Hand-over note, visit to a robotics institute

They want a tracked urban reconnaissance robot. The institute fits such machines out for one customer, an army engineer school with a training town of streets, cellars and stairwells. The robot goes in ahead of people and looks. The institute writes its own navigation software and adds its own computers, so its staff will often be inside the machine, on site, with hand tools. Ten a year.

What it must do:
- Climb and descend building stairs of up to 35 degrees, and stay put on them if the current fails.
- Travel at 0.7 m/s on level ground, and pass over 30 mm stones without grounding.
- Get back on its tracks unaided if it lands on its back.
- See ahead with depth, all round, and behind, and sense walls close beside it.
- Run at 24 V. Standing and watching, it draws 76 W and must last 1.4 hours on one charge. The battery is changed in the field without opening the computers' housing.

What it must take:
- Two PC/104-Plus stacks of four boards, each board 90.2 x 95.9 mm on 15.24 mm spacers, drawing 18 W and 24 W. The navigation stack talks RS-232 to the drives.
- Their 900 MHz data radio, 2.4 GHz video transmitter, GPS and inertial unit.

Limits:
- Ready to travel, it fits a vehicle locker 750 long, 600 wide and 350 mm high.
- Two people lift it over a wall: 30 kg at most.
- Dust, grit and showers; no wading.
- A stop control on the outside that a gloved hand or a boot can hit.

Money: they aim at a build cost of 20,000 euros a robot without their computers, and any one-off cost has to be carried by the first ten. How it is made and by whom is left to us.

---

**Stairs longer than the locker**

The stair sets the length. At 35 degrees a riser of 180 mm goes with a tread of 257, so the edges lie 314 mm apart along the slope. To have two edges under the tracks at all times I need 628 mm of contact. A plain track that long, with wheels 168 mm across the cleats, measures 796 mm and doesn't fit the 750 mm locker. So the length has to fold: main tracks on a 457 mm wheelbase, and a pair of 220 mm tracked arms, the flippers, on the front axle. Turned 12 degrees below level, their undersides lie flush with the main tracks and the contact grows to about 672 mm. Folded back, they lie beside the hull. They are also what must turn the robot over.

The belts are H-section timing belts in the standard lengths of 108 and 60 teeth, with a guiding V-rib and welded cleats. With a 36-tooth pulley in front and a smooth wheel to match behind, 108 teeth give exactly that wheelbase: (108 - 36) x 12.7 / 2 = 457.2 mm. No special length has to be paid for.

I budget 22 kg, or 216 N. On the stair that asks 216 x sin 35 = 124 N, and I allow 140 N with rolling losses. For righting, the hull swings up about the front axle while the arms lie on the ground. I estimate the centre of mass 200 mm behind that axle, so 216 x 0.2 = 43 N m, and I allow 80 N m for slopes and snags. The centre has to stay within the arms' reach, at most 220 mm, so motors and battery go to the front.

**Three motors in one bay**

The side plates stand 240 mm apart. A track motor with gearhead, brake and encoder is 183.5 mm long, so two can't lie in line on the axle, where the flipper shaft has to pass anyway. They lie behind it, one above the other, from opposite sides. Their centres are 39 mm apart for 38 mm bodies, and each 42 mm gearhead starts 1 mm beyond the other's encoder. An ANSI 25 chain, 37:17, brings each drive forward to its axle; with the 15:1 gearhead the ratio is 32.6.

Each motor gives 56 mN m/A x 4.5 A = 0.25 N m. Through 32.6:1 at 78% that is 6.4 N m, or 88 N at the pulley's 72.8 mm pitch radius, so 176 N for both tracks against 140. At 105 rpm the belt runs at 0.8 m/s. A spring-applied brake of 0.4 N m on each motor holds about 10 N m a track, 275 N together, with the current off.

The flippers could have a motor each. That adds another motor, a reducer of 1.15 kg and a second clutch, and buys only independent arms, which nobody asked for. One 17 mm shaft through both axles turns the pair. Driving it by chain loses too: at 127 N m a 37-tooth sprocket pulls 127 / 0.0374 = 3.4 kN, close to what an ANSI 25 chain breaks at. Instead a hollow strain-wave reducer of 160:1 sits round the shaft, after a 56:21 spur stage. The motor's 0.44 N m peak becomes 0.44 x 427 x 0.68 = 128 N m, counted as 127, and its steady 31 N m holds the nose up: 2 x 5.5 kg x 9.81 x 0.22 m = 24 N m.

A fall onto the arm tips would break that reducer, which stands 191 N m in a knock, so a slip clutch follows it. Four lining faces at an effective radius of 20 mm under 5.3 kN, with friction 0.3, slip at 127 N m. Its screws draw down hard on 25 mm sleeves, which set the springs, so nobody adjusts it. The price is tight thickness, ±0.02 mm on linings, discs and rings.

Without a brake, holding the flippers up would take current, and a stop or a flat pack would drop the nose on someone's hand. So their motor has a 0.4 N m brake like the track motors', good for 0.4 x 427 = 171 N m against the clutch's 127. Between the motor and the angle sensor on the shaft there are 22 mm. The brake takes 20, which leaves no room for an encoder. The motor needs none: the sensor gives the arms' angle even after the clutch has slipped.

One arm may take the whole torque. The shaft's 14 mm square then sees about 127,000 / (0.208 x 13.96³) = 224 MPa in shear, a little more with its end hole and clipped corners, and roughly 400 MPa equivalent. That calls for tempered 42CrMo4 with 750 MPa yield.

At each front corner a fixed 7075 holder is screwed to the side plate. The hollow axle turns on it on two sealed 6805 bearings, and the flipper shaft turns inside it in a polymer bush. The axle carries the sprocket and both pulleys, so the flipper belts run with the main belts and need no drive of their own. All motors stay in the hull, and no cable crosses a joint.

**What ten a year allows**

A mould or casting pattern would load its whole cost onto ten robots, so nothing is moulded or cast to our own pattern. The side plates are milled from 12 mm 6061 down to a 2.5 mm floor between ribs. A folded frame would be cheaper, but these plates also carry the holders' bores, the slots for belt and chain and the threads in their edges. Hubs, axles and holders are turned. The pulleys are turned and milled from urethane plate, with metal sleeves to take the screws' squeeze. Box, deck and battery cage are laser-cut and bent 5052 sheet. The pods on the flanks are sintered nylon. The belly is 2 mm polycarbonate, bent hot round the nose, with an aluminium hatch as a skid under the motors.

**Eyes, heat and showers**

Two board cameras, 142 mm apart behind windows, give depth ahead, and a third looks back through the box's rear wall. For the view all round, a turning head would add axes and moving leads. One fixed camera under a pair of mirrors sees from 45 degrees above the horizon to 30 below. Some of its downward view passes through the rain shield, which is therefore clear polycarbonate. A ranging module looks out of each flank from inside the track loop.

A filtered 60 mm fan in the nose blows into the bay. The air goes on through slots into the electronics box, and two 40 mm fans draw it out at the rear. Deck skirts and rubber strips close the bay. Chains and belts run open, so that stones and mud drop out.

The battery is twenty nickel-cadmium D cells, 24 V x 5 Ah = 120 Wh, against 76 x 1.4 = 106 Wh. Lithium would be lighter, but these cells give the 29 A peaks without a management circuit.

**Putting it together**

Wheels, clutch, box and camera heads are built on the bench. The right side plate takes the flipper drive, tubes, rails and cage, and the left plate closes the frame. Then come shell, axles, chains, rear wheels and main belts. A screw behind each rear wheel sets its belt. Controller, box, deck and lid follow, with the leads plugged in before the next piece covers them, then the battery from below, the flippers and the shield.

**Against the note**

- Locker: met, 639 x 508 x 290 mm with the flippers folded, against 750 x 600 x 350.
- Mass: met at the 22 kg budget. My sum of the pieces is nearer 24.3 kg, still under 30; to be weighed.
- Stairs: met on thrust, 176 N against 140, or 155 at 24.3 kg. Going down, the motors have to hold back 137 N at most. Grip on worn edges is to be tested.
- Holding without current: the track brakes give 275 N against 137 at 24.3 kg. The flippers' brake holds 171 N m, more than the clutch passes; whether they keep their place under load is to be tested.
- Speed: met, 0.8 m/s against 0.7.
- Stones: met, 41 mm under the shell and 38.8 under the hatch's screw heads, against 30.
- Righting: missed on paper. The torque is there for seconds, not continuously, and on its back the robot lies on the all-round camera and, once the rod antennas bend, on the shield's rear edge, tail down by 12 degrees. The camera's rim lies 84 + 122 = 206 mm from the front axle in height and 144 in length, which puts the axle 206 x cos 12 + 144 x sin 12 = 231 mm up. The arm tips, 38 mm in radius, then touch down √(220² - (231 - 38)²) = 106 mm behind the axle, short of the centre at 200 x cos 12 = 196. The camera must move behind the centre, so that the nose sinks onto the shield instead and the axle to some 130 mm, and 66-tooth belts must lengthen the arms to 259 mm, which then reach √(259² - (130 - 38)²) = 242 mm but load the flipper drive more. The camera's place beside modem and GPS is still to be drawn, and the righting to be tested.
- Sight and ranging: met, but only the flanks have rangers; nose and tail rely on cameras.
- 24 V and standing watch: met on nominal capacity, 120 Wh against 106. That is nearly 90% of a new pack, so an aged or cold one can fall short; discharge tests must set when packs are replaced. Driving on the level takes about 150 W and empties the pack in some 0.8 hours.
- Battery change: met, four screws and one plug under the belly, with the robot tipped on its side. The computers' box stays shut, but they have to be shut down.
- Computers and radios: met, with an RS-232 lead from the navigation stack to the controller. Stacks and GPS take 44 W / 5 V = 8.8 A of the converter's 10. How warm the box gets is to be measured. The shield has to come off before the lid's hatches give access to the plugs; changing a board means taking off the lid as well. Hexagon keys and a 7 mm spanner do for both on site.
- Dust and showers: to be tested. The bearings have only their own lips as seals. The ranging boards lie behind open holes and the rear fans behind open slots; a coating for the boards and a hood for the slots must be added first.
- Stop control: met for a gloved hand, with a 40 mm mushroom at the rear, but missed for a boot. The button stands only 5 mm further back than the handle below it, and its middle is 42 mm from the left belt. A sole 100 mm wide, set square on it, overlaps the belt by 8 mm and can meet a cleat 9 mm before the button. The stop housing must grow until a sole drives the button home before it meets the handle. Between cleats the belts end level with the button already, so bumpers, set wide enough for a boot, must then meet a wall first, or backing up would latch the stop. Between button and belt there is no room for one, so the button has to move to the middle, and the fans, the rear camera and their leads have to be placed anew round it.
- Cost: not costed. Standard belt lengths, one flipper drive and the absence of moulds serve it. Whether it keeps to 20,000 euros, with a tenth of the one-off costs, must be worked out from suppliers' prices before release.

Two weak spots stay open. If the linings grip at 0.45 instead of 0.3, the clutch passes the reducer's full 191 N m. Their friction must be measured before any robot leaves, and longer sleeves must ease the springs if it is high. And the all-round camera stands 122 mm above the tracks, so it takes the blow when the robot lands on its back. It needs a guard, to be drawn together with its new place.

**A back it can't leave, a stop that a boot can miss**

The righting cure with the camera's guard, the new rear wall with a longer stop housing, its bumpers and the hood for the fan slots, and the ranging boards' coating aren't in the model that follows yet. All of them hold up its release.

design.py (build123d, millimetres) builds the pieces and their assembly, and ends with product, the parts list, where each made piece names the folder of its shop programs. Its other words: bodies: what moves as one, the first standing still; joins: how the copies of a body hold; joints: a tree, each at 0 in the pose drawn; couples: gears, screws, belts and cables; cables: drawn only; order: each copy with the way it comes from, and how far; show: about six seconds of the product at work; yearly: how many are made in a year; spec: the ratings, loads, sizes and flows of such a product; drives: what moves each axis; tools: tool points with their payload; unit: two parts of one bought reducer or screw; tolerances: datums, sizes and fits that matter, by piece. Part 1 of 5:

FILE: design.py
"""A tracked urban reconnaissance robot with two flippers, stereo and panoramic cameras and a clear shield.

The nose points to -y and the front axle lies at y = 0. Pieces of the running gear are drawn for the left side with
x rearward, y up and z outward; the right side is the left one turned over about the robot's long axis.
"""
import math
from functools import cache

from build123d import *


# ---------------------------------------------------------------- screws and fits
CLEAR = {2.5: 2.9, 3: 3.4, 4: 4.5, 5: 5.5, 6: 6.6}  # clearance holes
CLINCH_HOLE = {3: 4.2, 4: 5.4}
SINK = 2.24  # countersink across, in screw diameters (ISO 10642)
LEAD_IN = 0.5
PILOT_PLAY = 0.06  # off the spigot
SEAT_GRIP = 0.01  # seats of the bearings' outer rings, which turn, M7, and dowel pins, m6
JOURNAL_PLAY = 0.015  # the inner rings stand still and slide on, g6
GLUE_PLAY, BOND_PLAY = 0.1, 0.03  # a side: in tubes, in hubs
RUBBER_GRIP = 0.97  # a collar's bore, of what it grips

# ---------------------------------------------------------------- tracks: H-series timing belts, 108 and 60 teeth
AXLE_Z, WHEELBASE, ARM_LENGTH = 84, 457.2, 220
BELT_PITCH, PULLEY_TEETH, MAIN_TEETH, FLIPPER_TEETH = 12.7, 36, 108, 60
PULLEY_R, PULLEY_W = 72, 25.4
PITCH_RISE = PULLEY_TEETH * BELT_PITCH / math.tau - PULLEY_R  # cords above the pulley's rim
BELT_BACK, TOOTH_H, TOOTH_TIP, TOOTH_ROOT = 2.5, 2.2, 4.4, 6
IDLER_R, TIP_IDLER_R = PULLEY_R - TOOTH_H, 23.7  # smooth: they run on the tips of the teeth
RIB_H, RIB_TIP, RIB_ROOT, RIB_PLAY = 3, 3, 6.8, 0.5  # V-rib, its height above the teeth
MAIN_BELT_X, MAIN_BELT_W, FLIPPER_BELT_X, FLIPPER_BELT_W = 124, 76, 203, 51
MAIN_PULLEY_X, FLIPPER_PULLEY_X = 164, 207
CLEAT_H, CLEAT_T, CLEAT_EVERY, FLIPPER_CLEAT_SHIFT = 9.5, 5, 6, -1  # every sixth tooth; the shift in teeth
BELT_HOLE_D, BELT_HOLE_SPAN = 5, 19
SPOKES, SPOKE_T = 18, 2.5
WINDOW_R0, WINDOW_R1, WINDOW_CORNER = 37, 63.5, 3.5
HUB_D, HUB_FLANGE_D, HUB_BOLT_R, HUB_BOLTS = 48, 70, 29, 6
CLAMP_RING_T = 2
PULLEY_SLEEVE, PULLEY_SLEEVE_HOLE = (6.35, 4.2, PULLEY_W), 6.4  # outside, bore, length; they take the screws' squeeze
GROOVE_DEPTH, GROOVE_FLOOR, GROOVE_MOUTH = 2.7, 5.4, 7.4

# ---------------------------------------------------------------- frame
BAY, PLATE_T, PLATE_HALF = 120, 12, 41  # inner face of a side plate, its thickness, half its height
PLATE_X = BAY + PLATE_T
NOSE_Y, TAIL_Y, NOSE_R, TAIL_R = -56, 513, 20, 35
NODE_Y0, NODE_PITCH, NODE_COUNT, NODE_RISE = 99.5, 78, 5, 38  # lattice of ribs
NODES = [NODE_Y0 + k * NODE_PITCH for k in range(NODE_COUNT)]
RIB_T, RIM, PLATE_FLOOR = 2.5, 8, 2.5
POCKET_CORNER, POCKET_Y0, POCKET_Y1 = 4, 84, 410
NODE_HOLE_D, NODE_HOLE_SPAN, NODE_HOLE_DEPTH = 3, 11, 6
RIM_UP = PLATE_HALF - RIM / 2
TUBES_Y, TUBE_D, TUBE_WALL = (NODES[1], 485), 32, 2  # where their flanges are screwed on
HANDLE_OFFSET, HANDLE_FLANGE_T, HANDLE_LOBES = 26, 14, (14, 19.5)  # the rear tube is the handle, 25 clear of the box
TENSION_SCREW_L = 70  # threaded up to its head, so that the rear holder runs on it over its whole travel
TENSION_NOTCH_W, TENSION_NOTCH_L, TENSION_NOTCH_DEPTH = 8, 8, 3  # a ball-end key passes the belt's edge to the tension screw
TUBE_FLANGE_D, TUBE_FLANGE_T, TUBE_PLUG_L = 38, 6, 14
TUBE_PILOT_D, TUBE_PILOT_L, TUBE_BOLT_R, TUBE_BOSS_R = 12, 2, 10, 17
TUBE_SEAT_DEPTH = TUBE_PILOT_L + 0.5
TRAY_BOLTS_Y, BOX_BOLTS_Y, HULL_BOLT_UP = (NODES[0], NODES[0] + NODE_PITCH / 2), (NODES[2], NODES[3]), 26
SHELL_BOLTS_Y, SHELL_BOLT_DEPTH = (-20, NODES[0] + NODE_PITCH / 2, NODES[3] + NODE_PITCH / 2, 460), 10
POD_WIRE_Y, POD_WIRE_UP, POD_WIRE_D = NODES[2] + NODE_PITCH / 2, 15.5, 16  # the ranger's plug passes
RAIL_DEPTH, RAIL_H, RAIL_UP, RAIL_THREAD_L = 12, 10, 28, 11  # the rail behind the nose
RAIL_BOLTS_X = (-108, -44, 44, 108)
RAIL_Y = NOSE_Y + RAIL_DEPTH / 2
BELLY_RAIL_Y, BELLY_RAIL_W, BELLY_RAIL_UP = 33.5, 15, PLATE_HALF - RAIL_H / 2  # the rail ahead of the battery hatch
SUPPORT_Y, SUPPORT_L, SUPPORT_T, SUPPORT_GAP = NODES[2], 388, 12, 0.4
SUPPORT_EAR_PITCH, SUPPORT_EAR_W, SUPPORT_EAR_T, SUPPORT_EAR_UP = 156, 20, 4, 32
SUPPORT_NOTCH_R, SUPPORT_NOTCH_DEPTH = 8, 2.2  # over the heads of the shell's screws
SUPPORT_FOOT, SUPPORT_SKIN = 4.5, 3.5
SLOT_LEAN, SLOT_PITCH, SLOT_W = 30, 9, 6.4
SLOT_COUNT, SLOT_FIRST, SLOT_CORNER = 19, 15, 2.2
# arm support
BLOCK_Y, BLOCK_W, BLOCK_X = NODES[1] + NODE_PITCH / 2, 26, 202
BLOCK_FOOT, BLOCK_ROOT, BLOCK_TIP = 6, 29, 25

# ---------------------------------------------------------------- axles
WHEEL_BEARING, TIP_BEARING = (25, 28.8, 37, 7), (10, 12.9, 19, 5)  # sealed 6805 and 6800: bore, inner ring, outside, width
SPINDLE_PILOT_D, SPINDLE_PILOT_L = 30, 8
SPINDLE_FLANGE_D, SPINDLE_FLANGE_T, SPINDLE_BOLT_R = 60, 5, 23
SPINDLE_SHOULDER_D, SPINDLE_BORE, SPINDLE_END_X = 28, 18, 230
AXLE_X, AXLE_BORE, OUTER_BEARING_X = 145, 33, 219  # inner end of the hollow axle
CLIP_GROOVE_D, CLIP_T, CLIP_GROOVE_W = 23.9, 1.2, 1.3  # DIN 471 for 25
E_CLIP_D, E_CLIP_T, E_CLIP_GROOVE_W = 8, 1, 1.05  # DIN 6799
BUSH_D, BUSH_L = 19, 12
BUSH_FLANGE_D, BUSH_FLANGE_T, BUSH_PLAY = 25, 1, 0.08
HOLDER_PILOT_D, HOLDER_PILOT_L, HOLDER_FLANGE_T, HOLDER_BOLT_R = 20, 11, 9, HUB_BOLT_R
HOLDER_BORE, HOLDER_BORE_L = 16, 45
HOLDER_SLACK, HOLDER_TAUT, HOLDER_NUT_W, HOLDER_NUT_DEPTH = 14, 2, 8.3, 6  # slots: travel each way, channels that keep the nuts from turning
KEY_HOLE_D = 5.5  # through the rear wheel, for a 4 mm hexagon key
IDLER_HUB_X, IDLER_HUB_END_X, HOLDER_END_X = 156, 191, 195
CAP_T, CAP_BOLT_R, CAP_THREAD_L = 1.5, (HUB_D + WHEEL_BEARING[2]) / 4, 8  # over the rear wheel's outer bearing
CAP_BORE = 35  # the lugs of the spread DIN 471 circlip pass through it

# ---------------------------------------------------------------- track drives: 15:1 gearhead and ANSI 25 chain 37:17
MOTOR_Y, MOTOR_UP = 60.3, 19.5
MOTOR_SLACK, MOTOR_TAUT = 1, 2  # travel each way in the slots that set the chain: room for 1.3% of wear
DRIVE_MOTOR_D, DRIVE_MOTOR_L, BRAKE_D, BRAKE_L, ENCODER_D, ENCODER_L = 38, 90, 35, 20, 32, 18
GEARHEAD_D, GEARHEAD_L, GEARHEAD_PILOT_D, GEARHEAD_BOLT_R = 42, 55.5, 22, 17.5
GEARHEAD_SHAFT_D, GEARHEAD_SHAFT_L = 12, 29.5
MOTOR_WASHER, SHAFT_WASHER = (9, 4.3, 0.8), (18, 6.4, 1.6)  # ISO 7089 and ISO 7093: outside, bore, thickness
CHAIN_PITCH, CHAIN_LINKS, AXLE_SPROCKET_TEETH, MOTOR_SPROCKET_TEETH = 6.35, 48, 37, 17
SPROCKET_T, ROLLER_D = 2.8, 3.3
SPROCKET_HUB_D, SPROCKET_HUB_L, SPACER_D = 24, 10, 66

# ---------------------------------------------------------------- flipper drive: spur 56:21, strain wave 160:1, slip clutch
SHAFT_D, SHAFT_END_X = 17, 248
SQUARE, SQUARE_PLAY, SQUARE_X = 14, 0.04, 232.2
SHAFT_THREAD_L = 18
KEY_W, KEY_L, KEY_SEAT = 5, 32, 3  # DIN 6885
KEYWAY_SPAN, KEYWAY_W = SHAFT_D + 2 * (KEY_W - KEY_SEAT) + 0.4, KEY_W + 0.02
MOTOR_D, MOTOR_L = 35, 71
WAVE_X, WAVE_D, WAVE_FLANGE_L, WAVE_PILOT_D = -53, 80, 16, 68
WAVE_BOLT_R, WAVE_RATIO = 37, 160
WAVE_OUT_D, WAVE_OUT_L, WAVE_OUT_THREAD_L, WAVE_OUT_PILOT_D = 64, 18, 11, 34
WAVE_IN_D, WAVE_IN_BORE, WAVE_IN_L, WAVE_IN_FLAT = 25, 19, 46, 12
RACE_D, RACE_Z0, RACE_Z1 = 68, 2, 8  # the cross-roller bearing inside the reducer
HOUSING_FLOOR, HOUSING_PILOT_L, HOUSING_BORE, HOUSING_THREAD_L = 9, 3.5, 20, 12
HOUSING_WINDOW_W, HOUSING_WINDOW_L, HOUSING_WINDOW_Z, HOUSING_WINDOW_CORNER = 30, 24, 28, 6
CLUTCH_D, CLUTCH_BORE, DRIVER_T, DRIVER_PILOT_L = 66, 28, 7, 2
CLUTCH_RING_T, SPRING_RING_T, CLUTCH_BOLT_R, CLUTCH_PIN_R = 4, 3.5, 28.5, 28
PIN_D, CLUTCH_PIN_L, CLUTCH_PIN_PLAY, CLUTCH_PIN_SEAT = 5, 40, 0.1, 8.2  # shut in between their seats in the reducer and the spring ring
CLUTCH_SLEEVE, CLUTCH_SLEEVE_HOLE = (6, 4.2, 25), 6.3  # outside, bore, and the length that sets the springs
DISC_SPRING = (50, 25.4, 2)  # DIN 2093 B 50: outside, bore, thickness; 3.4 high when free
LINING_D, LINING_T, LINING_BOND = 50, 1.4, 0.1
LINING_R, LINING_RISE = (LINING_D + CLUTCH_BORE) / 4, LINING_T + LINING_BOND
CLUTCH_BAND = 0.02  # plus or minus, on the thickness of each lining, disc and ring, so that the springs never go flat
DISC_T, DISC_HUB_D, DISC_HUB_L, DISC_HUB_BACK = 3.3, 25, 14, 2.5  # the hubs stand 2 apart, for wear
DRIVER_X, CLUTCH_STAGE = WAVE_X - WAVE_OUT_L - DRIVER_T, DISC_T + CLUTCH_RING_T + 2 * LINING_RISE
CLUTCH_RINGS_X, SPRING_RING_X = (DRIVER_X - CLUTCH_STAGE, DRIVER_X - 2 * CLUTCH_STAGE), DRIVER_X - CLUTCH_SLEEVE[2]
SPRING_FITTED, KEY_X = (CLUTCH_RINGS_X[1] - SPRING_RING_X) / 2, CLUTCH_RINGS_X[0] + CLUTCH_RING_T / 2
MODULE, GEAR_TEETH, PINION_TEETH, BACKLASH = 1, 56, 21, 0.06
GEAR_W, GEAR_HUB_D, GEAR_HUB_L, PINION_W = 8, 38, 8, 10
GEAR_X = WAVE_X + WAVE_IN_L - GEAR_W - 1
PINION_X = GEAR_X - (PINION_W - GEAR_W) / 2
PINION_HUB_D, PINION_HUB_L = 12, 8
ROTOR_D, ROTOR_L, ROTOR_FLAT = 4, 24, 1.5
GEAR_CENTRES, GEAR_ANGLE = MODULE * (GEAR_TEETH + PINION_TEETH) / 2, 60
PILLAR_L, MOTOR_PLATE_T, MOTOR_PLATE_BORE, MOTOR_PILOT_D = 40, 5, 26, 14
MOTOR_BOLT_R, MOTOR_LOBE_R, PILLAR_LOBE_R = 13, 19, 4.5
MOTOR_PLATE_X = WAVE_X + WAVE_FLANGE_L + PILLAR_L
SENSOR_D, SENSOR_L, SENSOR_BOLT_R, SENSOR_HUB_D = 52, 10, 21, 26
SENSOR_X = BAY - HOUSING_FLOOR - SENSOR_L

# ---------------------------------------------------------------- flipper arms
ARM_X, ARM_T, ARM_FLOOR = 241, 10, 2.5
ARM_RIM, ARM_CORNER = 3, 3.5
ARM_ROOT_R, ARM_TIP_R, ARM_SHOULDER, ARM_SHOULDER_R = 21, 22, (24, 30), 8
ARM_NODES, ARM_RIB_ANGLE, ARM_POCKET_END = (62, 117, 172), 40, 186
ARM_HOLE_BACK = 3  # a hole in each node of the ribs
ARM_HUB_D, ARM_HUB_FLANGE_D, ARM_HUB_FLANGE_T, ARM_BOLT_R = 22, 40, 9, 15
ARM_PIN_L, ARM_PIN_SEAT, ARM_PIN_SLIP_D = 12, 6.3, 5.05  # pressed into the plate, a slip fit in the hub
ARM_HUB_END_X = 248.5
ARM_END_PLAY = 0.35
ARM_HUB_X = SPINDLE_END_X + BUSH_FLANGE_T + ARM_END_PLAY
TIP_FLANGE_D, TIP_FLANGE_T, TIP_SHOULDER_D, TIP_BOLT_R = 36, 7, 12.5, 13
TIP_SLACK, TIP_TAUT = 5, 2  # travel each way in the slots
TIP_HUB_D, TIP_HUB_BORE = 25, 16.5
JACK_OUT, JACK_DEPTH, JACK_HEAD, DOWEL_D = 7, 15, 2, 4  # belt tensioner at the tip
JACK_PIN_L, GROOVE_RIDGE = 16, 0.05  # a grooved pin, its ridges as pressed back
DOWEL_Y = ARM_LENGTH - TIP_FLANGE_D / 2 - JACK_OUT - JACK_HEAD - DOWEL_D / 2
WEDGE_T, WEDGE_Y0, WEDGE_Y1 = 7, 34, 186  # the inner face stands clear of the turning pulley
WEDGE_SKIN, WEDGE_SLOTS, WEDGE_BOSS_R, WEDGE_BOLTS = 3, 10, 3.5, ((82, 29), (142, 24.3))

# ---------------------------------------------------------------- hull
SHEET_T, BEND_R, RELIEF = 1.5, 1.5, 1
HULL_PLAY = 0.3  # a side, between the folded pieces and the side plates
HULL_X = BAY - HULL_PLAY
SHELL_T, SHELL_END_Y = 2, 470
FLOOR_Z = AXLE_Z - PLATE_HALF
SHELL_Y = NOSE_Y - SHELL_T
RAIL_Z = AXLE_Z + RAIL_UP
DECK_Z, DECK_KNEE_Z, DECK_END_Y = 147, 119, 215.5
DECK_SKIRT_Z, DECK_TOE_Z = AXLE_Z + PLATE_HALF, RAIL_Z + RAIL_H / 2 + 1
DECK_NOTCH_Y, DECK_BOLT_Y, DECK_TAB_W, DECK_TAB_Z = -24, NODES[1], 24, 104
SEAL_Y0, SEAL_Y1, SEAL_W = NOSE_Y + NOSE_R, SHELL_END_Y, PLATE_T + 2 * HULL_PLAY  # on the side plates' upper edges
DECK_WIRE = (50, 50)  # grommet of the battery lead, whose hole lets the plug through
TRAY_Y0, TRAY_Y1, TRAY_TOP_Z, TRAY_RETURN = 84, 154, 118, 18
TRAY_HALF, TRAY_FOOT_Y, SHELF_Z, SHELF_END_Y = 112, 176, 105, 213
BELLY_HATCH, BELLY_HATCH_Y, BELLY_HATCH_PLAY = (243, 141, 4), 101, 0.5  # width, length, corner
BELLY_HATCH_BOLTS = [(s * 100, y) for y in (36, 164) for s in (1, -1)]
CELL_D, CELL_L, CASE_T, BATTERY_Y = 33.3, 63, 1.2, 119  # twenty D cells in a case
BATTERY_W, BATTERY_L, BATTERY_H = 7 * CELL_D + 2 * CASE_T, CELL_L + 2 * CASE_T, CELL_D * (1 + 2 * math.sin(math.pi / 3)) + 2 * CASE_T
PACK_PLUG_Y, PACK_PLUG_UP, PACK_PLUG_THREAD_L = 59, -17, 8  # on the left side plate, behind the hatch
FOAM_X, FOAM = 82, (20, 50, 12)
BOARD_L, BOARD_W, BOARD_T, BOARD_Y = 224, 56, 1.6, 186
STANDOFF_L = 10
BOARD_Z = SHELF_Z + STANDOFF_L
BOARD_HOLES = [(x, y) for x in (-105, 0, 105) for y in (-21, 21)]
BOARD_PLUGS = {"supply": (-91, 11), "left motor": (-30, -19), "right motor": (21, -19), "flipper motor": (52, -19),
               **{name: (x, 22) for name, x in (("stop", -68), ("left encoder", -54), ("nose fan", -38), ("right ranger", -21), ("left brake", -9),
                                                ("right brake", 9), ("left ranger", 21), ("right encoder", 37), ("flipper brake", 53),
                                                ("angle sensor", 69), ("serial", 84))}}
SUPPLY_AT, SUPPLY_WINDOW = (BOARD_PLUGS["supply"][0], BOARD_Z + BOARD_T + 4.2), (20, 13)  # a level XT60 plug, through the box's wall
BAR_L, BAR_DEPTH, BAR_H = 234, 28, 33
BAR_Z, BAR_EDGE, BAR_WALL = 88.5, 2, 2.5
BAR_PLUG_T, BAR_PLUG_SUNK = 8, 2
TIE_W, TIE_T, TIE_X, TIE_LEAN = 4.8, 1.2, 63, 25
PLUG_AT, PLUG_SIZE, PLUG_BOLT_PITCH = (88, 141), (20, 38, 12), 11
GROMMET_D, GROMMET_LIP, GROMMET_LIP_T, DECK_GROMMET_D = 16, 2, 1.5, 25
CLIP_X, CLIPS_Y, CLIP_SIZE, RUN_Z = -30, (28, 70), (10, 12, 7.5), DECK_Z - 6  # the leads' way under the deck
FAN_OUT_Y = 135  # the track motors' leads turn toward their plugs here

# ---------------------------------------------------------------- side pods
POD_Y0, POD_Y1, POD_DEPTH, POD_ROOT = 232, 380, 64, 31
POD_HALF, POD_FLARE, POD_WALL, POD_FLOOR = 48, (16, 36), 2, 3
POD_Y, POD_L = (POD_Y0 + POD_Y1) / 2, POD_Y1 - POD_Y0
POD_BOLTS = [(x * (POD_L / 2 - 5), y * (POD_HALF - 5)) for x in (-1, 1) for y in (-1, 1)]
RANGER_Y, RANGER_BOLTS, SONAR_GRID, SONAR_HOLE_D = 335, (56, 48), (5.5, 9, 7), 3.5
INFRARED_UP, INFRARED_WINDOW = 31, (26, 7)

# ---------------------------------------------------------------- electronics box
BOX_Y0, BOX_L, BOX_H = 216, 254, 127
LID_T, BOX_FLANGE = 4, 15
LID_CORNER, LID_EDGE = 5, 3
BOX_Y1, LID_Z = BOX_Y0 + BOX_L, FLOOR_Z + BOX_H
LID_BOLT_X, LID_BOLTS_Y, POSTS_Y = 111, (226, 460), (240, 446)
HATCH_X, HATCH_Y, HATCH_W, HATCH_L = 62, 298, 82, 96
HATCH_T, HATCH_LAP, HATCH_CORNER = 4, 9, 3
HATCH_GROOVES, HATCH_GROOVE_PITCH, HATCH_GROOVE_W, HATCH_GROOVE_DEPTH = 9, 8, 4, 1.5
HATCH_BOLTS = [(x * (HATCH_W - HATCH_LAP) / 2, y * (HATCH_L - HATCH_LAP) / 2) for x in (-1, 1) for y in (-1, 1)]
MODEM_AT, MODEM_SIZE, MODEM_BOLT_PITCH = (66, 397), (74, 90, 30), 60
MODEM_SOCKET = (53, 12.5, 7)  # D-sub 25
GPS_AT, GPS_D, GPS_H, GPS_BOLT_PITCH = (-14, 398), 72, 18, 40
UNIT_WIRE_D = 8
ANTENNAS, ANTENNA_D, ANTENNA_TOP_Z, ANTENNA_HOLE = ((82, 236), (-96, 459)), 7, 290, 6.4
ANTENNA_TIP_L = 14
LID_WIRES = ((-40, 236), (60, 232))  # grommets: camera leads, supply
# PC/104, its holes from the board's corner
STACK_X, STACK_BOARD = 56, (90.17, 95.89)
STACK_HOLES = [(x - STACK_BOARD[0] / 2, y - STACK_BOARD[1] / 2) for x, y in ((5.08, 5.08), (85.09, 5.08), (8.89, 90.81), (82.55, 90.81))]
STACK_PITCH, STACK_BOARDS = 15.24, 4
UNIT_Y, UNIT_BOLT_PITCH, UNIT_FOOT_T = 398, 76, 2
# x, width and height of the cased units
UNITS = {"DC converter": (-75, 56, 20), "Inertial unit": (-18, 50, 42), "GPS receiver": (34, 42, 14), "Video transmitter": (82, 36, 16)}
BOX_FAN, BOX_FAN_T, BOX_FAN_BOLTS = 40, 10, 32
BOX_FAN_X, BOX_FAN_Z = 39, 128
REAR_CAMERA_Z, SWITCH_AT, SWITCH_HOLE = 138, (-82, 122), (22.2, 30.2)
SWITCH_DEPTH, SWITCH_TAB_L, SWITCH_TABS = 19, 9, (10.2, 11)
STOP_AT, STOP_D, STOP_BODY_L, STOP_HEAD_D, STOP_HEAD_L = (82, 125), 16, 28, 40, 21  # the head stands proud of shield and handle
STOP_HOUSING, STOP_WALL, STOP_BOSS = (44, 40, 41), 2.5, 7
BOX_WIRES_X, BOX_WIRES_Z = (-20, 20, 84), 134
VENT_X, VENT_Z, VENT = (-52, 52), (110, 118, 126, 134), (36, 4)

# ---------------------------------------------------------------- cameras, visor and shield
BRACKET_Y, BRACKET_DEPTH, BRACKET_HALF = -26, 26, 104
BRACKET_H, BRACKET_WEB, BRACKET_WALL = 46, 4, 3
BRACKET_FOOT_HALF, BRACKET_FOOT_T, BRACKET_BOLT_X, BRACKET_CORNER = 117, 4, 111, 4.5
EYE_X, EYE_Z, EYE_W, EYE_H = 71, 173, 48, 40
EYE_DEPTH, EYE_WALL, EYE_FLOOR, EYE_CORNER = 38, 3, 10, 5.5  # round inside corners
EYE_WINDOW_T = 4
EYE_OPENING, EYE_BOLT_PITCH, EYE_THREAD_L = (34, 33), 41, 7
CAMERA_W, CAMERA_L, CAMERA_BOLT = 30, 12, 11.5
LENS_D, LENS_L, CAMERA_WIRE_D = 16, 20, 8
LIP_ROOM_D = 11  # round the inner lip of a small grommet
FAN, FAN_T, FAN_BOLTS, FAN_Z = 60, 25, 50, 153
DUCT_T, DUCT_BORE, FILTER_T, GUARD_WIRE = 14, 55, 3, 1.6
PLENUM_DEPTH, PLENUM_HALF, DUCT_THREAD_L = 23, 31, 8  # the fan's air turns down through the bracket and the deck
FAN_SEAL_T = 8  # foam under the fan, pressed to 6
CLEAR_T, CLEAR_BEND_R = 2, 2
PAD_SIZE = (34, 26, 2)
VISOR_Z = EYE_Z + EYE_H / 2 + PAD_SIZE[2] + CLEAR_T
VISOR_HALF, VISOR_Y0, VISOR_Y1, VISOR_CORNER = 122, -98, -27, 5
CHEEK_X, CHEEK_Z, WING_TIP = 98, 149, (8, 163)
SHIELD_Z, SHIELD_HALF, SHIELD_Y0, SHIELD_Y1 = 210, 117, -24, 498
LIP_L, LIP_ANGLE, SKIRT_Z = 17, 40, 150
EDGING_W, EDGING_T, EDGING_R, EDGING_Y0 = 15, 3, 6, -22
POST_D = 7
POST_L = SHIELD_Z - CLEAR_T - LID_Z
TAB_W, TAB_T, TAB_END_Y = 34, 1, -47
OMNI_AT, OMNI_D = (-70, 118), 54
OMNI_POST_L, OMNI_POST_R = 50, 30.5
OMNI_FLANGE_D, OMNI_FLANGE_T, OMNI_BODY_H, OMNI_BORE = 68, 4, 34, 42
OMNI_TUBE_D, OMNI_TUBE_WALL, OMNI_SEAT, OMNI_TOP_Z = 50, 2, 5, 290
OMNI_CAP_T, OMNI_DISH_D = 10, 40
MIRROR_D, MIRROR_RIM, MIRROR_RISE, MIRROR_HOLE = 45, 4, 16, 14
MIRROR_PILOT_L, NEEDLE_L, SECOND_MIRROR_T = 4, 32, 2
OMNI_Z = DECK_Z + OMNI_POST_L
OMNI_SEAT_Z, OMNI_CAP_Z = OMNI_Z + OMNI_BODY_H - OMNI_SEAT, OMNI_TOP_Z - OMNI_CAP_T
OMNI_COLLAR_D, ANTENNA_COLLAR_D, COLLAR_T, SHIELD_PLAY = 69, 15, 1.5, 2

BELOW, ABOVE = (Align.CENTER, Align.CENTER, Align.MAX), (Align.CENTER, Align.CENTER, Align.MIN)
OVER = Rot(180, 0, 0)


# ================================================================ sketch helpers
def polar(r, angle):
    return r * math.cos(math.radians(angle)), r * math.sin(math.radians(angle))


def ring(r, count, start=0):
    return [polar(r, start + 360 * k / count) for k in range(count)]


def grid(width, height):
    return [(x * width / 2, y * height / 2) for x in (-1, 1) for y in (-1, 1)]


def at_height(z, points):
    return [Pos(x, y, z) for x, y in points]


def half_section(*corners):
    """The half section of a round piece, from corners (r, z); a third number is that corner's chamfer."""
    points = []
    for k, (r, z, *cut) in enumerate(corners):
        here = Vector(r, z)
        ways = [(Vector(*corners[j % len(corners)][:2]) - here).normalized() for j in (k - 1, k + 1)]
        points += [here + way * cut[0] for way in ways] if cut else [here]
    with BuildSketch(Plane.XZ) as section:
        Polygon(*points, align=None)
    return section.sketch


def folded(plane, path, thickness=SHEET_T, radius=BEND_R):
    """The section of a bent sheet: path is one skin, and the sheet lies to its left."""
    skin = [Vector(p) for p in path]
    ways = [(b - a).normalized() for a, b in zip(skin, skin[1:])]
    left = [Vector(-w.Y, w.X) for w in ways]
    other = [p + (a + b) * (thickness / (1 + a.dot(b))) for p, a, b in zip(skin, left[:1] + left, left + left[-1:])]
    with BuildSketch(plane) as section:
        Polygon(*skin, *reversed(other), align=None)
        for k in range(1, len(skin) - 1):
            outside, inside = (skin[k], other[k]) if ways[k - 1].cross(ways[k]).Z > 0 else (other[k], skin[k])
            fillet(section.vertices().sort_by_distance(inside)[0], radius)
            fillet(section.vertices().sort_by_distance(outside)[0], radius + thickness)
    return section.sketch


def round_corners(shape, radius):
    """Each face as a cutter of that radius leaves it."""
    faces = []
    for face in shape.faces():
        core = face.outer_wire().offset_2d(-radius, kind=Kind.INTERSECTION)
        faces.append(Face(core.offset_2d(radius, kind=Kind.ARC)))
    return Sketch([f if f.normal_at().Z > 0 else -f for f in faces])


def lean(r0, r1, span):
    """The angle of a belt's straight runs between two wheels, in radians."""
    return math.asin((r0 - r1) / span)


def loop_length(r0, r1, span):
    slope = lean(r0, r1, span)
    return 2 * span * math.cos(slope) + math.pi * (r0 + r1) + 2 * slope * (r0 - r1)


def on_loop(r0, r1, span, s):
    """The place at s along a belt, from its foremost point over the top; x points out of the loop."""
    length, slope = loop_length(r0, r1, span), lean(r0, r1, span)
    s %= length
    side, s = (1, s) if s <= length / 2 else (-1, length - s)
    first, run = r0 * (math.pi / 2 + slope), span * math.cos(slope)
    along = min(max(s - first, 0), run) / run
    angle = math.degrees(math.pi - min(s, first) / r0 - max(s - first - run, 0) / r1)
    x, y = polar(r0 + (r1 - r0) * along, angle)
    return Pos(x + span * along, side * y) * Rot(0, 0, side * angle)


def loop_face(r0, r1, span):
    """All that lies inside a belt round two wheels."""
    angle = 90 - math.degrees(lean(r0, r1, span))
    (x0, y0), (x1, y1) = polar(r0, angle), polar(r1, angle)
    with BuildSketch() as inside:
        with BuildLine():
            ThreePointArc((x0, y0), (-r0, 0), (x0, -y0))
            Line((x0, -y0), (span + x1, -y1))
            ThreePointArc((span + x1, -y1), (span + r1, 0), (span + x1, y1))
            Line((span + x1, y1), (x0, y0))
        make_face()
    return inside.sketch


def round_hull(*circles):
    """The outline round circles (x, y, r), given anticlockwise."""
    pairs = list(zip(circles, circles[1:] + circles[:1]))
    normals = [math.degrees(math.atan2(b[1] - a[1], b[0] - a[0]) - math.acos((a[2] - b[2]) / math.dist(a[:2], b[:2]))) for a, b in pairs]
    rim = lambda c, angle: Vector(c[:2]) + polar(c[2], angle)
    with BuildSketch() as outline:
        with BuildLine():
            for k, (a, b) in enumerate(pairs):
                sweep_angle = (normals[k] - normals[k - 1]) % 360
                ThreePointArc(rim(a, normals[k - 1]), rim(a, normals[k - 1] + sweep_angle / 2), rim(a, normals[k]))
                Line(rim(a, normals[k]), rim(b, normals[k]))
        make_face()
    return outline.sketch


def gear_outline(teeth):
    """Involute teeth of 20 degrees, one of them on +x."""
    pressure, pitch_r = math.radians(20), MODULE * teeth / 2
    base, tip, root = pitch_r * math.cos(pressure), pitch_r + MODULE, pitch_r - 1.25 * MODULE
    involute = lambda a: math.tan(a) - a
    thick = MODULE * math.pi / 2 - BACKLASH
    half = lambda r: math.degrees(thick / 2 / pitch_r + involute(pressure) - involute(math.acos(min(base / r, 1))))
    radii, step = (root, (root + tip) / 2, tip), 360 / teeth
    with BuildLine() as tooth:
        ThreePointArc(*[polar(r, -half(r)) for r in radii])
        ThreePointArc(*[polar(tip, way * half(tip)) for way in (-1, 0, 1)])
        ThreePointArc(*[polar(r, half(r)) for r in reversed(radii)])
        Line(polar(root, half(root)), polar(root, step - half(root)))
    return Face(Wire([edge.rotate(Axis.Z, k * step) for k in range(teeth) for edge in tooth.edges()]))


def drill(places, d, depth):
    """Holes that go down their places' z."""
    with Locations(*places):
        Cylinder(d / 2, depth, align=BELOW, mode=Mode.SUBTRACT)


def countersink(places, size, depth):
    """Clearance holes with the cone of an ISO 10642 head."""
    drill(places, CLEAR[size], depth)
    with Locations(*places):
        Cone(size / 2, SINK * size / 2, (SINK - 1) * size / 2, align=BELOW, mode=Mode.SUBTRACT)


def lead_in(places, d):
    """Chamfers the mouths of bores."""
    with Locations(*places):
        Cone(d / 2, d / 2 + LEAD_IN, LEAD_IN, align=BELOW, mode=Mode.SUBTRACT)


def facing(point, way):
    """A place whose z points that way."""
    return Plane(point, z_dir=way).location


# ================================================================ frame
SPINDLE_BOLTS = ring(SPINDLE_BOLT_R, 6, 30)
MOTOR_BOLTS = [(MOTOR_Y + x, MOTOR_UP + y) for x, y in ring(GEARHEAD_BOLT_R, 4, 45)]
TUBE_BOLTS = [(tube + x, y) for tube in TUBES_Y for x, y in ring(TUBE_BOLT_R, 4, 45)]
HOLDER_BOLTS = ring(HOLDER_BOLT_R, 4, 45)
SUPPORT_BOLTS = [(SUPPORT_Y + k * SUPPORT_EAR_PITCH, s * RIM_UP) for s in (1, -1) for k in (-1, 0, 1)]
BLOCK_BOLTS = [(BLOCK_Y, s * RIM_UP) for s in (1, -1)]
POD_SEAT_BOLTS = [(y, 0) for y in BOX_BOLTS_Y]
HULL_BOLTS = [(y, s * up) for s in (1, -1) for y, up in [(RAIL_Y, RAIL_UP), (BELLY_RAIL_Y, BELLY_RAIL_UP)]
              + [(y, HULL_BOLT_UP) for y in (*TRAY_BOLTS_Y, DECK_BOLT_Y, *BOX_BOLTS_Y)]]
PACK_PLUG_BOLTS = [(PACK_PLUG_Y - PLUG_SIZE[1] / 4, PACK_PLUG_UP + s * PLUG_BOLT_PITCH / 2) for s in (1, -1)]
NODE_HOLES = [(y + s * NODE_HOLE_SPAN / 2, 0) for y in NODES if y not in TUBES_Y for s in (1, -1)]
POD_WIRES = [(POD_WIRE_Y, s * POD_WIRE_UP) for s in (1, -1)]


def lattice_pockets():
    """The triangular pockets between a side plate's ribs."""
    with BuildSketch() as pockets:
        with Locations(((POCKET_Y0 + POCKET_Y1) / 2, 0)):
            Rectangle(POCKET_Y1 - POCKET_Y0, 2 * (PLATE_HALF - RIM))
        rib_angle = math.degrees(math.atan2(NODE_RISE, NODE_PITCH / 2))
        with Locations(*[(y, 0) for y in NODES]):
            for angle in (0, rib_angle, -rib_angle):
                Rectangle(1.5 * NODE_PITCH, RIB_T, rotation=angle, mode=Mode.SUBTRACT)
        with Locations((TUBES_Y[0], 0)):
            Circle(TUBE_BOSS_R, mode=Mode.SUBTRACT)
    return round_corners(Sketch([f for f in pockets.faces() if f.area > 300]), POCKET_CORNER)


@cache
def make_side_plate():
    slot_y, travel = WHEELBASE + (HOLDER_TAUT - HOLDER_SLACK) / 2, HOLDER_SLACK + HOLDER_TAUT
    with BuildPart() as plate:
        with BuildSketch() as outline:
            with Locations(((NOSE_Y + TAIL_Y) / 2, 0)):
                Rectangle(TAIL_Y - NOSE_Y, 2 * PLATE_HALF)
            fillet(outline.vertices().group_by(Axis.X)[0], NOSE_R)
            fillet(outline.vertices().group_by(Axis.X)[-1], TAIL_R)
            Circle(SPINDLE_PILOT_D / 2, mode=Mode.SUBTRACT)
            with Locations(((MOTOR_TAUT - MOTOR_SLACK) / 2, 0)):
                with Locations((MOTOR_Y, MOTOR_UP)):
                    SlotCenterToCenter(MOTOR_SLACK + MOTOR_TAUT, GEARHEAD_PILOT_D + 0.1, mode=Mode.SUBTRACT)
                with Locations(*MOTOR_BOLTS):
                    SlotCenterToCenter(MOTOR_SLACK + MOTOR_TAUT, CLEAR[4], mode=Mode.SUBTRACT)
            with Locations((slot_y, 0)):
                SlotCenterToCenter(travel, HOLDER_PILOT_D + 0.2, mode=Mode.SUBTRACT)
                with Locations(*HOLDER_BOLTS):
                    SlotCenterToCenter(travel, CLEAR[5], mode=Mode.SUBTRACT)
        extrude(amount=PLATE_T)
        extrude(Pos(0, 0, PLATE_FLOOR) * lattice_pockets(), PLATE_T, mode=Mode.SUBTRACT)
        with BuildSketch():
            with Locations(*[(slot_y + x, y) for x, y in HOLDER_BOLTS]):
                SlotCenterToCenter(travel + 3, HOLDER_NUT_W)
        extrude(amount=HOLDER_NUT_DEPTH, mode=Mode.SUBTRACT)
        drill([Pos(y, 0) * OVER for y in TUBES_Y], TUBE_PILOT_D, TUBE_SEAT_DEPTH)
        lead_in([Pos(y, 0) * OVER for y in TUBES_Y], TUBE_PILOT_D)
        lead_in([OVER, Pos(0, 0, PLATE_T)], SPINDLE_PILOT_D)
        drill(at_height(PLATE_T, SPINDLE_BOLTS), CLEAR[5], PLATE_T)
        countersink(at_height(PLATE_T, TUBE_BOLTS), 4, PLATE_T)
        drill(at_height(PLATE_T, NODE_HOLES), NODE_HOLE_D, NODE_HOLE_DEPTH)
        drill([at * OVER for at in at_height(0, PACK_PLUG_BOLTS)], 3, PACK_PLUG_THREAD_L)
        drill(at_height(PLATE_T, SUPPORT_BOLTS + BLOCK_BOLTS + POD_SEAT_BOLTS), 4, PLATE_T)
        drill(at_height(PLATE_T, HULL_BOLTS), CLEAR[4], PLATE_T)
        drill(at_height(PLATE_T, POD_WIRES), POD_WIRE_D, PLATE_T)
        drill([facing((y, s * PLATE_HALF, PLATE_T / 2), (0, s, 0)) for s in (1, -1) for y in SHELL_BOLTS_Y], 3, SHELL_BOLT_DEPTH)
        drill([facing((TAIL_Y, 0, PLATE_T / 2), (1, 0, 0))], CLEAR[4], TAIL_Y - WHEELBASE)
    return plate.part


@cache
def make_cross_tube():
    with BuildPart() as tube:
        with BuildSketch():
            Circle(TUBE_D / 2)
            Circle(TUBE_D / 2 - TUBE_WALL, mode=Mode.SUBTRACT)
        extrude(amount=BAY - TUBE_FLANGE_T, both=True)
    return tube.part


@cache
def make_tube_flange():
    pilot, plug, end = (TUBE_PILOT_D - PILOT_PLAY) / 2, TUBE_D / 2 - TUBE_WALL - GLUE_PLAY, -TUBE_FLANGE_T - TUBE_PLUG_L
    with BuildPart() as flange:
        revolve(half_section((0, end), (plug, end, 1), (plug, -TUBE_FLANGE_T), (TUBE_FLANGE_D / 2, -TUBE_FLANGE_T, LEAD_IN),
                             (TUBE_FLANGE_D / 2, 0, LEAD_IN),
                             (pilot, 0), (pilot, TUBE_PILOT_L, LEAD_IN), (0, TUBE_PILOT_L)), Axis.Z)
        drill(at_height(0, ring(TUBE_BOLT_R, 4, 45)), 4, -end)
    return flange.part


def tension_notch():
    """Runs out at the handle flange's rear edge."""
    with BuildSketch() as notch:
        with Locations((HANDLE_OFFSET + HANDLE_LOBES[1], 0)):
            SlotOverall(2 * TENSION_NOTCH_L, TENSION_NOTCH_W)
    return notch.sketch


@cache
def make_handle_flange():
    """Screwed on like a tube flange; its socket holds the rear tube further back."""
    with BuildPart() as flange:
        extrude(round_hull((0, 0, HANDLE_LOBES[0]), (HANDLE_OFFSET, 0, HANDLE_LOBES[1])), HANDLE_FLANGE_T, dir=(0, 0, -1))
        revolve(half_section((0, 0), ((TUBE_PILOT_D - PILOT_PLAY) / 2, 0), ((TUBE_PILOT_D - PILOT_PLAY) / 2, TUBE_PILOT_L, LEAD_IN),
                             (0, TUBE_PILOT_L)), Axis.Z)
        socket = [Pos(HANDLE_OFFSET, 0, -HANDLE_FLANGE_T) * OVER]
        drill(socket, TUBE_D + 2 * GLUE_PLAY, HANDLE_FLANGE_T - TUBE_FLANGE_T)
        lead_in(socket, TUBE_D + 2 * GLUE_PLAY)
        drill(at_height(0, ring(TUBE_BOLT_R, 4, 45)), 4, HANDLE_FLANGE_T)
        extrude(tension_notch(), -TENSION_NOTCH_DEPTH, mode=Mode.SUBTRACT)
    return flange.part


@cache
def make_belly_rail():
    """Bears the battery hatch when the belly lands on a stone."""
    with BuildPart() as rail:
        Box(2 * BAY, BELLY_RAIL_W, RAIL_H)
        drill([facing((s * BAY, 0, 0), (s, 0, 0)) for s in (1, -1)], 4, RAIL_THREAD_L)
        drill([Pos(x, y - BELLY_RAIL_Y, RAIL_H / 2) for x, y in BELLY_HATCH_BOLTS[:2]], 4, RAIL_H)
    return rail.part


@cache
def make_edge_seal():
    """Lies on a side plate's upper edge, and presses on the deck's skirt and the box."""
    with BuildPart() as seal:
        Box(SEAL_W, SEAL_Y1 - SEAL_Y0, SHELL_T, align=ABOVE)
    return seal.part


@cache
def make_nose_rail():
    with BuildPart() as rail:
        Box(2 * BAY, RAIL_DEPTH, RAIL_H)
        drill([facing((s * BAY, 0, 0), (s, 0, 0)) for s in (1, -1)], 4, RAIL_THREAD_L)
        drill([facing((x, -RAIL_DEPTH / 2, 0), (0, -1, 0)) for x in RAIL_BOLTS_X], 3, RAIL_DEPTH)
    return rail.part


@cache
def make_track_support():
    """Its foot stands on the side plate's edge, over the shell or the seal, and three ears only keep it there.

    Slanted slots let the running strip yield to stones and shocks.
    """
    foot, top = PLATE_HALF + SHELL_T, IDLER_R - SUPPORT_GAP
    low, high, slant = foot + SUPPORT_FOOT, top - SUPPORT_SKIN, math.tan(math.radians(SLOT_LEAN))
    with BuildSketch() as slot:
        shift = (high - low) * slant
        Polygon((0, low), (SLOT_W, low), (SLOT_W - shift, high), (-shift, high), align=None)
        fillet(slot.vertices(), SLOT_CORNER)
    with BuildPart() as support:
        with BuildSketch() as outline:
            with Locations((0, foot)):
                Trapezoid(SUPPORT_L, top - foot, 90 - SLOT_LEAN, align=(Align.CENTER, Align.MIN))
            with Locations(*[(k * SUPPORT_EAR_PITCH, SUPPORT_EAR_UP) for k in (-1, 0, 1)]):
                Rectangle(SUPPORT_EAR_W, foot + 1 - SUPPORT_EAR_UP, align=(Align.CENTER, Align.MIN))
            fillet(outline.vertices(), 3.5)
            with Locations(*[(y - SUPPORT_Y, foot + SUPPORT_NOTCH_DEPTH - SUPPORT_NOTCH_R) for y in SHELL_BOLTS_Y[1:3]]):
                Circle(SUPPORT_NOTCH_R, mode=Mode.SUBTRACT)
            with Locations(*[(SLOT_FIRST + k * SLOT_PITCH, 0) for k in range(SLOT_COUNT)]):
                add(slot.sketch, mode=Mode.SUBTRACT)
            with Locations(*[(-SLOT_FIRST - k * SLOT_PITCH, 0) for k in range(SLOT_COUNT)]):
                add(slot.sketch.mirror(Plane.YZ), mode=Mode.SUBTRACT)
        extrude(amount=SUPPORT_T)
        Box(SUPPORT_L, foot, SUPPORT_T - SUPPORT_EAR_T, align=(Align.CENTER, Align.MIN, Align.MIN), mode=Mode.SUBTRACT)
        drill([Pos(k * SUPPORT_EAR_PITCH, RIM_UP, SUPPORT_T) for k in (-1, 0, 1)], CLEAR[4], SUPPORT_T)
    return support.part


@cache
def make_arm_support():
    """The stowed flipper's tip bears on this block when it is knocked from the side."""
    reach = BLOCK_X - PLATE_X
    with BuildPart() as block:
        with BuildSketch(Plane.YZ) as outline:
            half = [(PLATE_HALF, 0), (PLATE_HALF, BLOCK_FOOT), (BLOCK_ROOT, BLOCK_FOOT), (BLOCK_ROOT, reach - 10), (BLOCK_TIP, reach)]
            Polygon(*half, *[(-u, v) for u, v in reversed(half)], align=None)
            fillet([v for v in outline.vertices() if abs(v.X) == BLOCK_ROOT and v.Y == BLOCK_FOOT], 3.5)
        extrude(amount=BLOCK_W / 2, both=True)
        drill([Pos(0, s * RIM_UP, BLOCK_FOOT) for s in (1, -1)], CLEAR[4], BLOCK_FOOT)
    return block.part


# ================================================================ wheels, axles and belts
# Pulleys, chains and belts run open, so that stones and mud fall out; the stop button makes them safe to handle.
HUB_BOLT_CIRCLE = ring(HUB_BOLT_R, HUB_BOLTS)
HUB_STAGGER = 180 / HUB_BOLTS  # the flipper pulley's screws lie between the main pulley's
CAP_BOLTS = ring(CAP_BOLT_R, HUB_BOLTS)
KEY_HOLES = ring(HOLDER_BOLT_R, 2, 90)  # they line up with the rear holder's screws as the wheel turns


def grooved_rim(r, root_r):
    """Corners of a wheel's rim, with the groove for the belt's V-rib; root_r is where the belt's teeth end."""
    floor = root_r - RIB_H - RIB_PLAY
    half_floor = RIB_TIP / 2 + RIB_PLAY
    half_mouth = half_floor + (r - floor) * (RIB_ROOT - RIB_TIP) / 2 / (RIB_H + TOOTH_H)
    middle = PULLEY_W / 2
    return [(r, 0, LEAD_IN), (r, middle - half_mouth), (floor, middle - half_floor), (floor, middle + half_floor), (r, middle + half_mouth),
            (r, PULLEY_W, LEAD_IN)]


def wheel_section(r):
    return half_section((HUB_D / 2, 0, LEAD_IN), *grooved_rim(r, IDLER_R), (HUB_D / 2, PULLEY_W, LEAD_IN))


def wheel_window():
    """The opening between two spokes."""
    with BuildSketch() as window:
        Circle(WINDOW_R1)
        Circle(WINDOW_R0, mode=Mode.SUBTRACT)
        apex = SPOKE_T / 2 / math.sin(math.pi / SPOKES)
        Polygon((apex, 0), *[Vector(apex, 0) + polar(2 * WINDOW_R1, s * 180 / SPOKES) for s in (-1, 1)], align=None, mode=Mode.INTERSECT)
        fillet([v for v in window.vertices() if abs(v.Y) > 1], WINDOW_CORNER)
    return window.sketch


def tooth_space():
    floor, flare = PULLEY_R - GROOVE_DEPTH, GROOVE_MOUTH - GROOVE_FLOOR
    with BuildSketch() as groove:
        Polygon((floor, -GROOVE_FLOOR / 2), (floor + 2 * GROOVE_DEPTH, -GROOVE_FLOOR / 2 - flare),
                (floor + 2 * GROOVE_DEPTH, GROOVE_FLOOR / 2 + flare), (floor, GROOVE_FLOOR / 2), align=None)
        fillet(groove.vertices().group_by(Axis.X)[0], 1.6)
    return groove.sketch


def spoked_wheel(r, bolt_hole, grooves=None, key_holes=()):
    window = wheel_window()
    with BuildPart() as wheel:
        revolve(wheel_section(r), Axis.Z)
        with BuildSketch():
            with PolarLocations(0, SPOKES):
                add(window)
            if grooves:
                with PolarLocations(0, PULLEY_TEETH):
                    add(grooves)
            with Locations(*HUB_BOLT_CIRCLE):
                Circle(bolt_hole / 2)
        extrude(amount=PULLEY_W, mode=Mode.SUBTRACT)
        if key_holes:
            drill(at_height(PULLEY_W, key_holes), KEY_HOLE_D, PULLEY_W)
    return wheel.part


@cache
def make_drive_pulley():
    return spoked_wheel(PULLEY_R, PULLEY_SLEEVE_HOLE, tooth_space())


@cache
def make_rear_idler():
    return spoked_wheel(IDLER_R, CLEAR[4], key_holes=KEY_HOLES)


@cache
def make_tip_idler():
    with BuildPart() as idler:
        revolve(half_section((TIP_HUB_D / 2, 0, LEAD_IN), *grooved_rim(TIP_IDLER_R, TIP_IDLER_R), (TIP_HUB_D / 2, PULLEY_W, LEAD_IN)), Axis.Z)
    return idler.part


@cache
def make_tip_hub():
    """Bonded into the tip idler, with a seat for a 6800 at each end."""
    outside, seat, width = TIP_HUB_D / 2 - BOND_PLAY, (TIP_BEARING[2] - SEAT_GRIP) / 2, TIP_BEARING[3]
    with BuildPart() as hub:
        revolve(half_section((seat, 0, LEAD_IN), (outside, 0, LEAD_IN), (outside, PULLEY_W, LEAD_IN), (seat, PULLEY_W, LEAD_IN),
                             (seat, PULLEY_W - width), (TIP_HUB_BORE / 2, PULLEY_W - width), (TIP_HUB_BORE / 2, width), (seat, width)), Axis.Z)
    return hub.part


@cache
def make_clamp_ring():
    with BuildPart() as clamp:
        with BuildSketch():
            Circle(HUB_FLANGE_D / 2)
            Circle(HUB_D / 2 + 0.2, mode=Mode.SUBTRACT)
            with Locations(*HUB_BOLT_CIRCLE):
                Circle(CLEAR[4] / 2, mode=Mode.SUBTRACT)
        extrude(amount=CLAMP_RING_T)
        drill(at_height(CLAMP_RING_T, KEY_HOLES), KEY_HOLE_D, CLAMP_RING_T)
    return clamp.part


@cache
def make_sprocket_spacer():
    length = MAIN_PULLEY_X - AXLE_X - SPROCKET_T
    with BuildPart() as spacer:
        revolve(half_section((HUB_D / 2, 0, LEAD_IN), (SPACER_D / 2, 0, LEAD_IN), (SPACER_D / 2, length, LEAD_IN), (HUB_D / 2, length, LEAD_IN)),
                Axis.Z)
        drill(at_height(length, HUB_BOLT_CIRCLE), CLEAR[4], length)
    return spacer.part

def hub_section(length, collar0, collar1, outer_seat):
    """A sleeve with a collar for pulleys outside, and a seat for a 6805 at each end."""
    pilot, seat, width = (HUB_D - PILOT_PLAY) / 2, (WHEEL_BEARING[2] - SEAT_GRIP) / 2, WHEEL_BEARING[3]
    inner_end = [(pilot, 0, LEAD_IN), (pilot, collar0)] if collar0 else []
    return half_section((seat, 0, LEAD_IN), *inner_end, (HUB_FLANGE_D / 2, collar0, LEAD_IN), (HUB_FLANGE_D / 2, collar1, LEAD_IN), (pilot, collar1),
                        (pilot, length, LEAD_IN),
                        (seat, length, LEAD_IN), (seat, outer_seat), (AXLE_BORE / 2, outer_seat), (AXLE_BORE / 2, width), (seat, width))


@cache
def make_hollow_axle():
    """Carries the sprocket, the main pulley and the flipper pulley of one side."""
    collar0, collar1 = MAIN_PULLEY_X + PULLEY_W - AXLE_X, FLIPPER_PULLEY_X - AXLE_X
    with BuildPart() as axle:
        revolve(hub_section(SPINDLE_END_X - AXLE_X, collar0, collar1, OUTER_BEARING_X - AXLE_X), Axis.Z)
        drill(at_height(collar1, ring(HUB_BOLT_R, 2 * HUB_BOLTS)), 4, collar1 - collar0)
    return axle.part


@cache
def make_idler_hub():
    length, flange = IDLER_HUB_END_X - IDLER_HUB_X, MAIN_PULLEY_X - IDLER_HUB_X
    with BuildPart() as hub:
        revolve(hub_section(length, 0, flange, length - WHEEL_BEARING[3]), Axis.Z)
        drill(at_height(flange, HUB_BOLT_CIRCLE), 4, flange)
        drill(at_height(flange, KEY_HOLES), KEY_HOLE_D, flange)
        drill(at_height(length, CAP_BOLTS), 2.5, CAP_THREAD_L)
    return hub.part


@cache
def make_bearing_cap():
    with BuildPart() as cap:
        with BuildSketch():
            Circle(HUB_D / 2)
            Circle(CAP_BORE / 2, mode=Mode.SUBTRACT)
        extrude(amount=CAP_T)
        drill(at_height(CAP_T, CAP_BOLTS), CLEAR[2.5], CAP_T)
    return cap.part


def journal(start, groove, end):
    """Corners of a seat for two 6805, from its shoulder past the circlip's groove."""
    r = (WHEEL_BEARING[0] - JOURNAL_PLAY) / 2
    return [(SPINDLE_SHOULDER_D / 2, start), (r, start), (r, groove), (CLIP_GROOVE_D / 2, groove), (CLIP_GROOVE_D / 2, groove + CLIP_GROOVE_W),
            (r, groove + CLIP_GROOVE_W), (r, end, LEAD_IN)]


@cache
def make_front_holder():
    """The hollow axle turns on it, and the flipper shaft in it."""
    pilot, end = (SPINDLE_PILOT_D - PILOT_PLAY) / 2, SPINDLE_END_X - PLATE_X
    with BuildPart() as holder:
        revolve(half_section((SPINDLE_BORE / 2, -SPINDLE_PILOT_L, LEAD_IN), (pilot, -SPINDLE_PILOT_L, LEAD_IN), (pilot, 0),
                             (SPINDLE_FLANGE_D / 2, 0, LEAD_IN), (SPINDLE_FLANGE_D / 2, SPINDLE_FLANGE_T, LEAD_IN),
                             (SPINDLE_SHOULDER_D / 2, SPINDLE_FLANGE_T),
                             *journal(AXLE_X - PLATE_X, OUTER_BEARING_X + WHEEL_BEARING[3] - PLATE_X, end),
                             (BUSH_D / 2, end, LEAD_IN), (BUSH_D / 2, end - BUSH_L - 1), (SPINDLE_BORE / 2, end - BUSH_L - 1)), Axis.Z)
        countersink(at_height(SPINDLE_FLANGE_T, SPINDLE_BOLTS), 5, SPINDLE_FLANGE_T)
    return holder.part


@cache
def make_rear_holder():
    """Its pilot slides in the side plate's slot, drawn by the tension screw; four screws from outside then clamp it."""
    end = HOLDER_END_X - PLATE_X
    with BuildPart() as holder:
        revolve(half_section((0, -HOLDER_PILOT_L), (HOLDER_PILOT_D / 2, -HOLDER_PILOT_L, LEAD_IN), (HOLDER_PILOT_D / 2, 0),
                             (HUB_FLANGE_D / 2, 0, LEAD_IN), (HUB_FLANGE_D / 2, HOLDER_FLANGE_T, LEAD_IN),
                             (SPINDLE_SHOULDER_D / 2, HOLDER_FLANGE_T), *journal(IDLER_HUB_X - PLATE_X, IDLER_HUB_END_X - PLATE_X, end),
                             (HOLDER_BORE / 2, end), (HOLDER_BORE / 2, end - HOLDER_BORE_L), (0, end - HOLDER_BORE_L)), Axis.Z)
        drill(at_height(HOLDER_FLANGE_T, HOLDER_BOLTS), CLEAR[5], HOLDER_FLANGE_T)
        drill([facing((HOLDER_PILOT_D / 2, 0, -PLATE_T / 2), (1, 0, 0))], 4, HOLDER_PILOT_D)
    return holder.part


MAIN_LOOP = (PULLEY_R + PITCH_RISE, PULLEY_R + PITCH_RISE, WHEELBASE)
FLIPPER_LOOP = (PULLEY_R + PITCH_RISE, TIP_IDLER_R + TOOTH_H + PITCH_RISE, ARM_LENGTH)


def on_belt(loop, teeth, tooth):
    """The place of that tooth, on the belt's land."""
    return on_loop(*loop, loop_length(*loop) * tooth / teeth) * Pos(-PITCH_RISE, 0)


def toothed_belt(loop, teeth, width, rib_z, holes=()):
    inside = lambda rise: loop_face(loop[0] - PITCH_RISE + rise, loop[1] - PITCH_RISE + rise, loop[2])
    with BuildPart() as belt:
        with BuildSketch():
            add(inside(BELT_BACK))
            add(inside(0), mode=Mode.SUBTRACT)
            with Locations(*[on_belt(loop, teeth, k) for k in range(teeth)]):
                Polygon((0.5, -TOOTH_ROOT / 2), (0.5, TOOTH_ROOT / 2), (-TOOTH_H, TOOTH_TIP / 2), (-TOOTH_H, -TOOTH_TIP / 2), align=None)
        extrude(amount=width)
        rib = [(0.5, rib_z - RIB_ROOT / 2), (0.5, rib_z + RIB_ROOT / 2), (-TOOTH_H - RIB_H, rib_z + RIB_TIP / 2),
               (-TOOTH_H - RIB_H, rib_z - RIB_TIP / 2)]
        slope, span = math.degrees(lean(*loop)), loop[2]
        front, rear = ([(r - PITCH_RISE + u, v) for u, v in rib] for r in loop[:2])
        top, bottom = (Rot(0, 0, s * (90 - slope)) * half_section(*front) for s in (1, -1))
        run = span * math.cos(math.radians(slope))
        with BuildPart(mode=Mode.PRIVATE) as v_rib:
            revolve(top, Axis.Z, 180 + 2 * slope)
            extrude(top, run, dir=polar(1, -slope))
            revolve(Pos(span, 0) * Rot(0, 0, slope - 90) * half_section(*rear), Axis((span, 0, 0), (0, 0, 1)), 180 - 2 * slope)
            extrude(bottom, run, dir=polar(1, slope))
        add(v_rib.part)
        if holes:
            drill([on_belt(loop, teeth, k) * facing((BELT_BACK + 1, 0, rib_z + s * BELT_HOLE_SPAN / 2), (1, 0, 0)) for k in holes for s in (1, -1)],
                  BELT_HOLE_D, BELT_BACK + 2)
    return belt.part


@cache
def make_main_belt():
    holes = [(k + 0.5) * CLEAT_EVERY / 2 for k in range(2 * MAIN_TEETH // CLEAT_EVERY)]
    return toothed_belt(MAIN_LOOP, MAIN_TEETH, MAIN_BELT_W, MAIN_PULLEY_X + PULLEY_W / 2 - MAIN_BELT_X, holes)
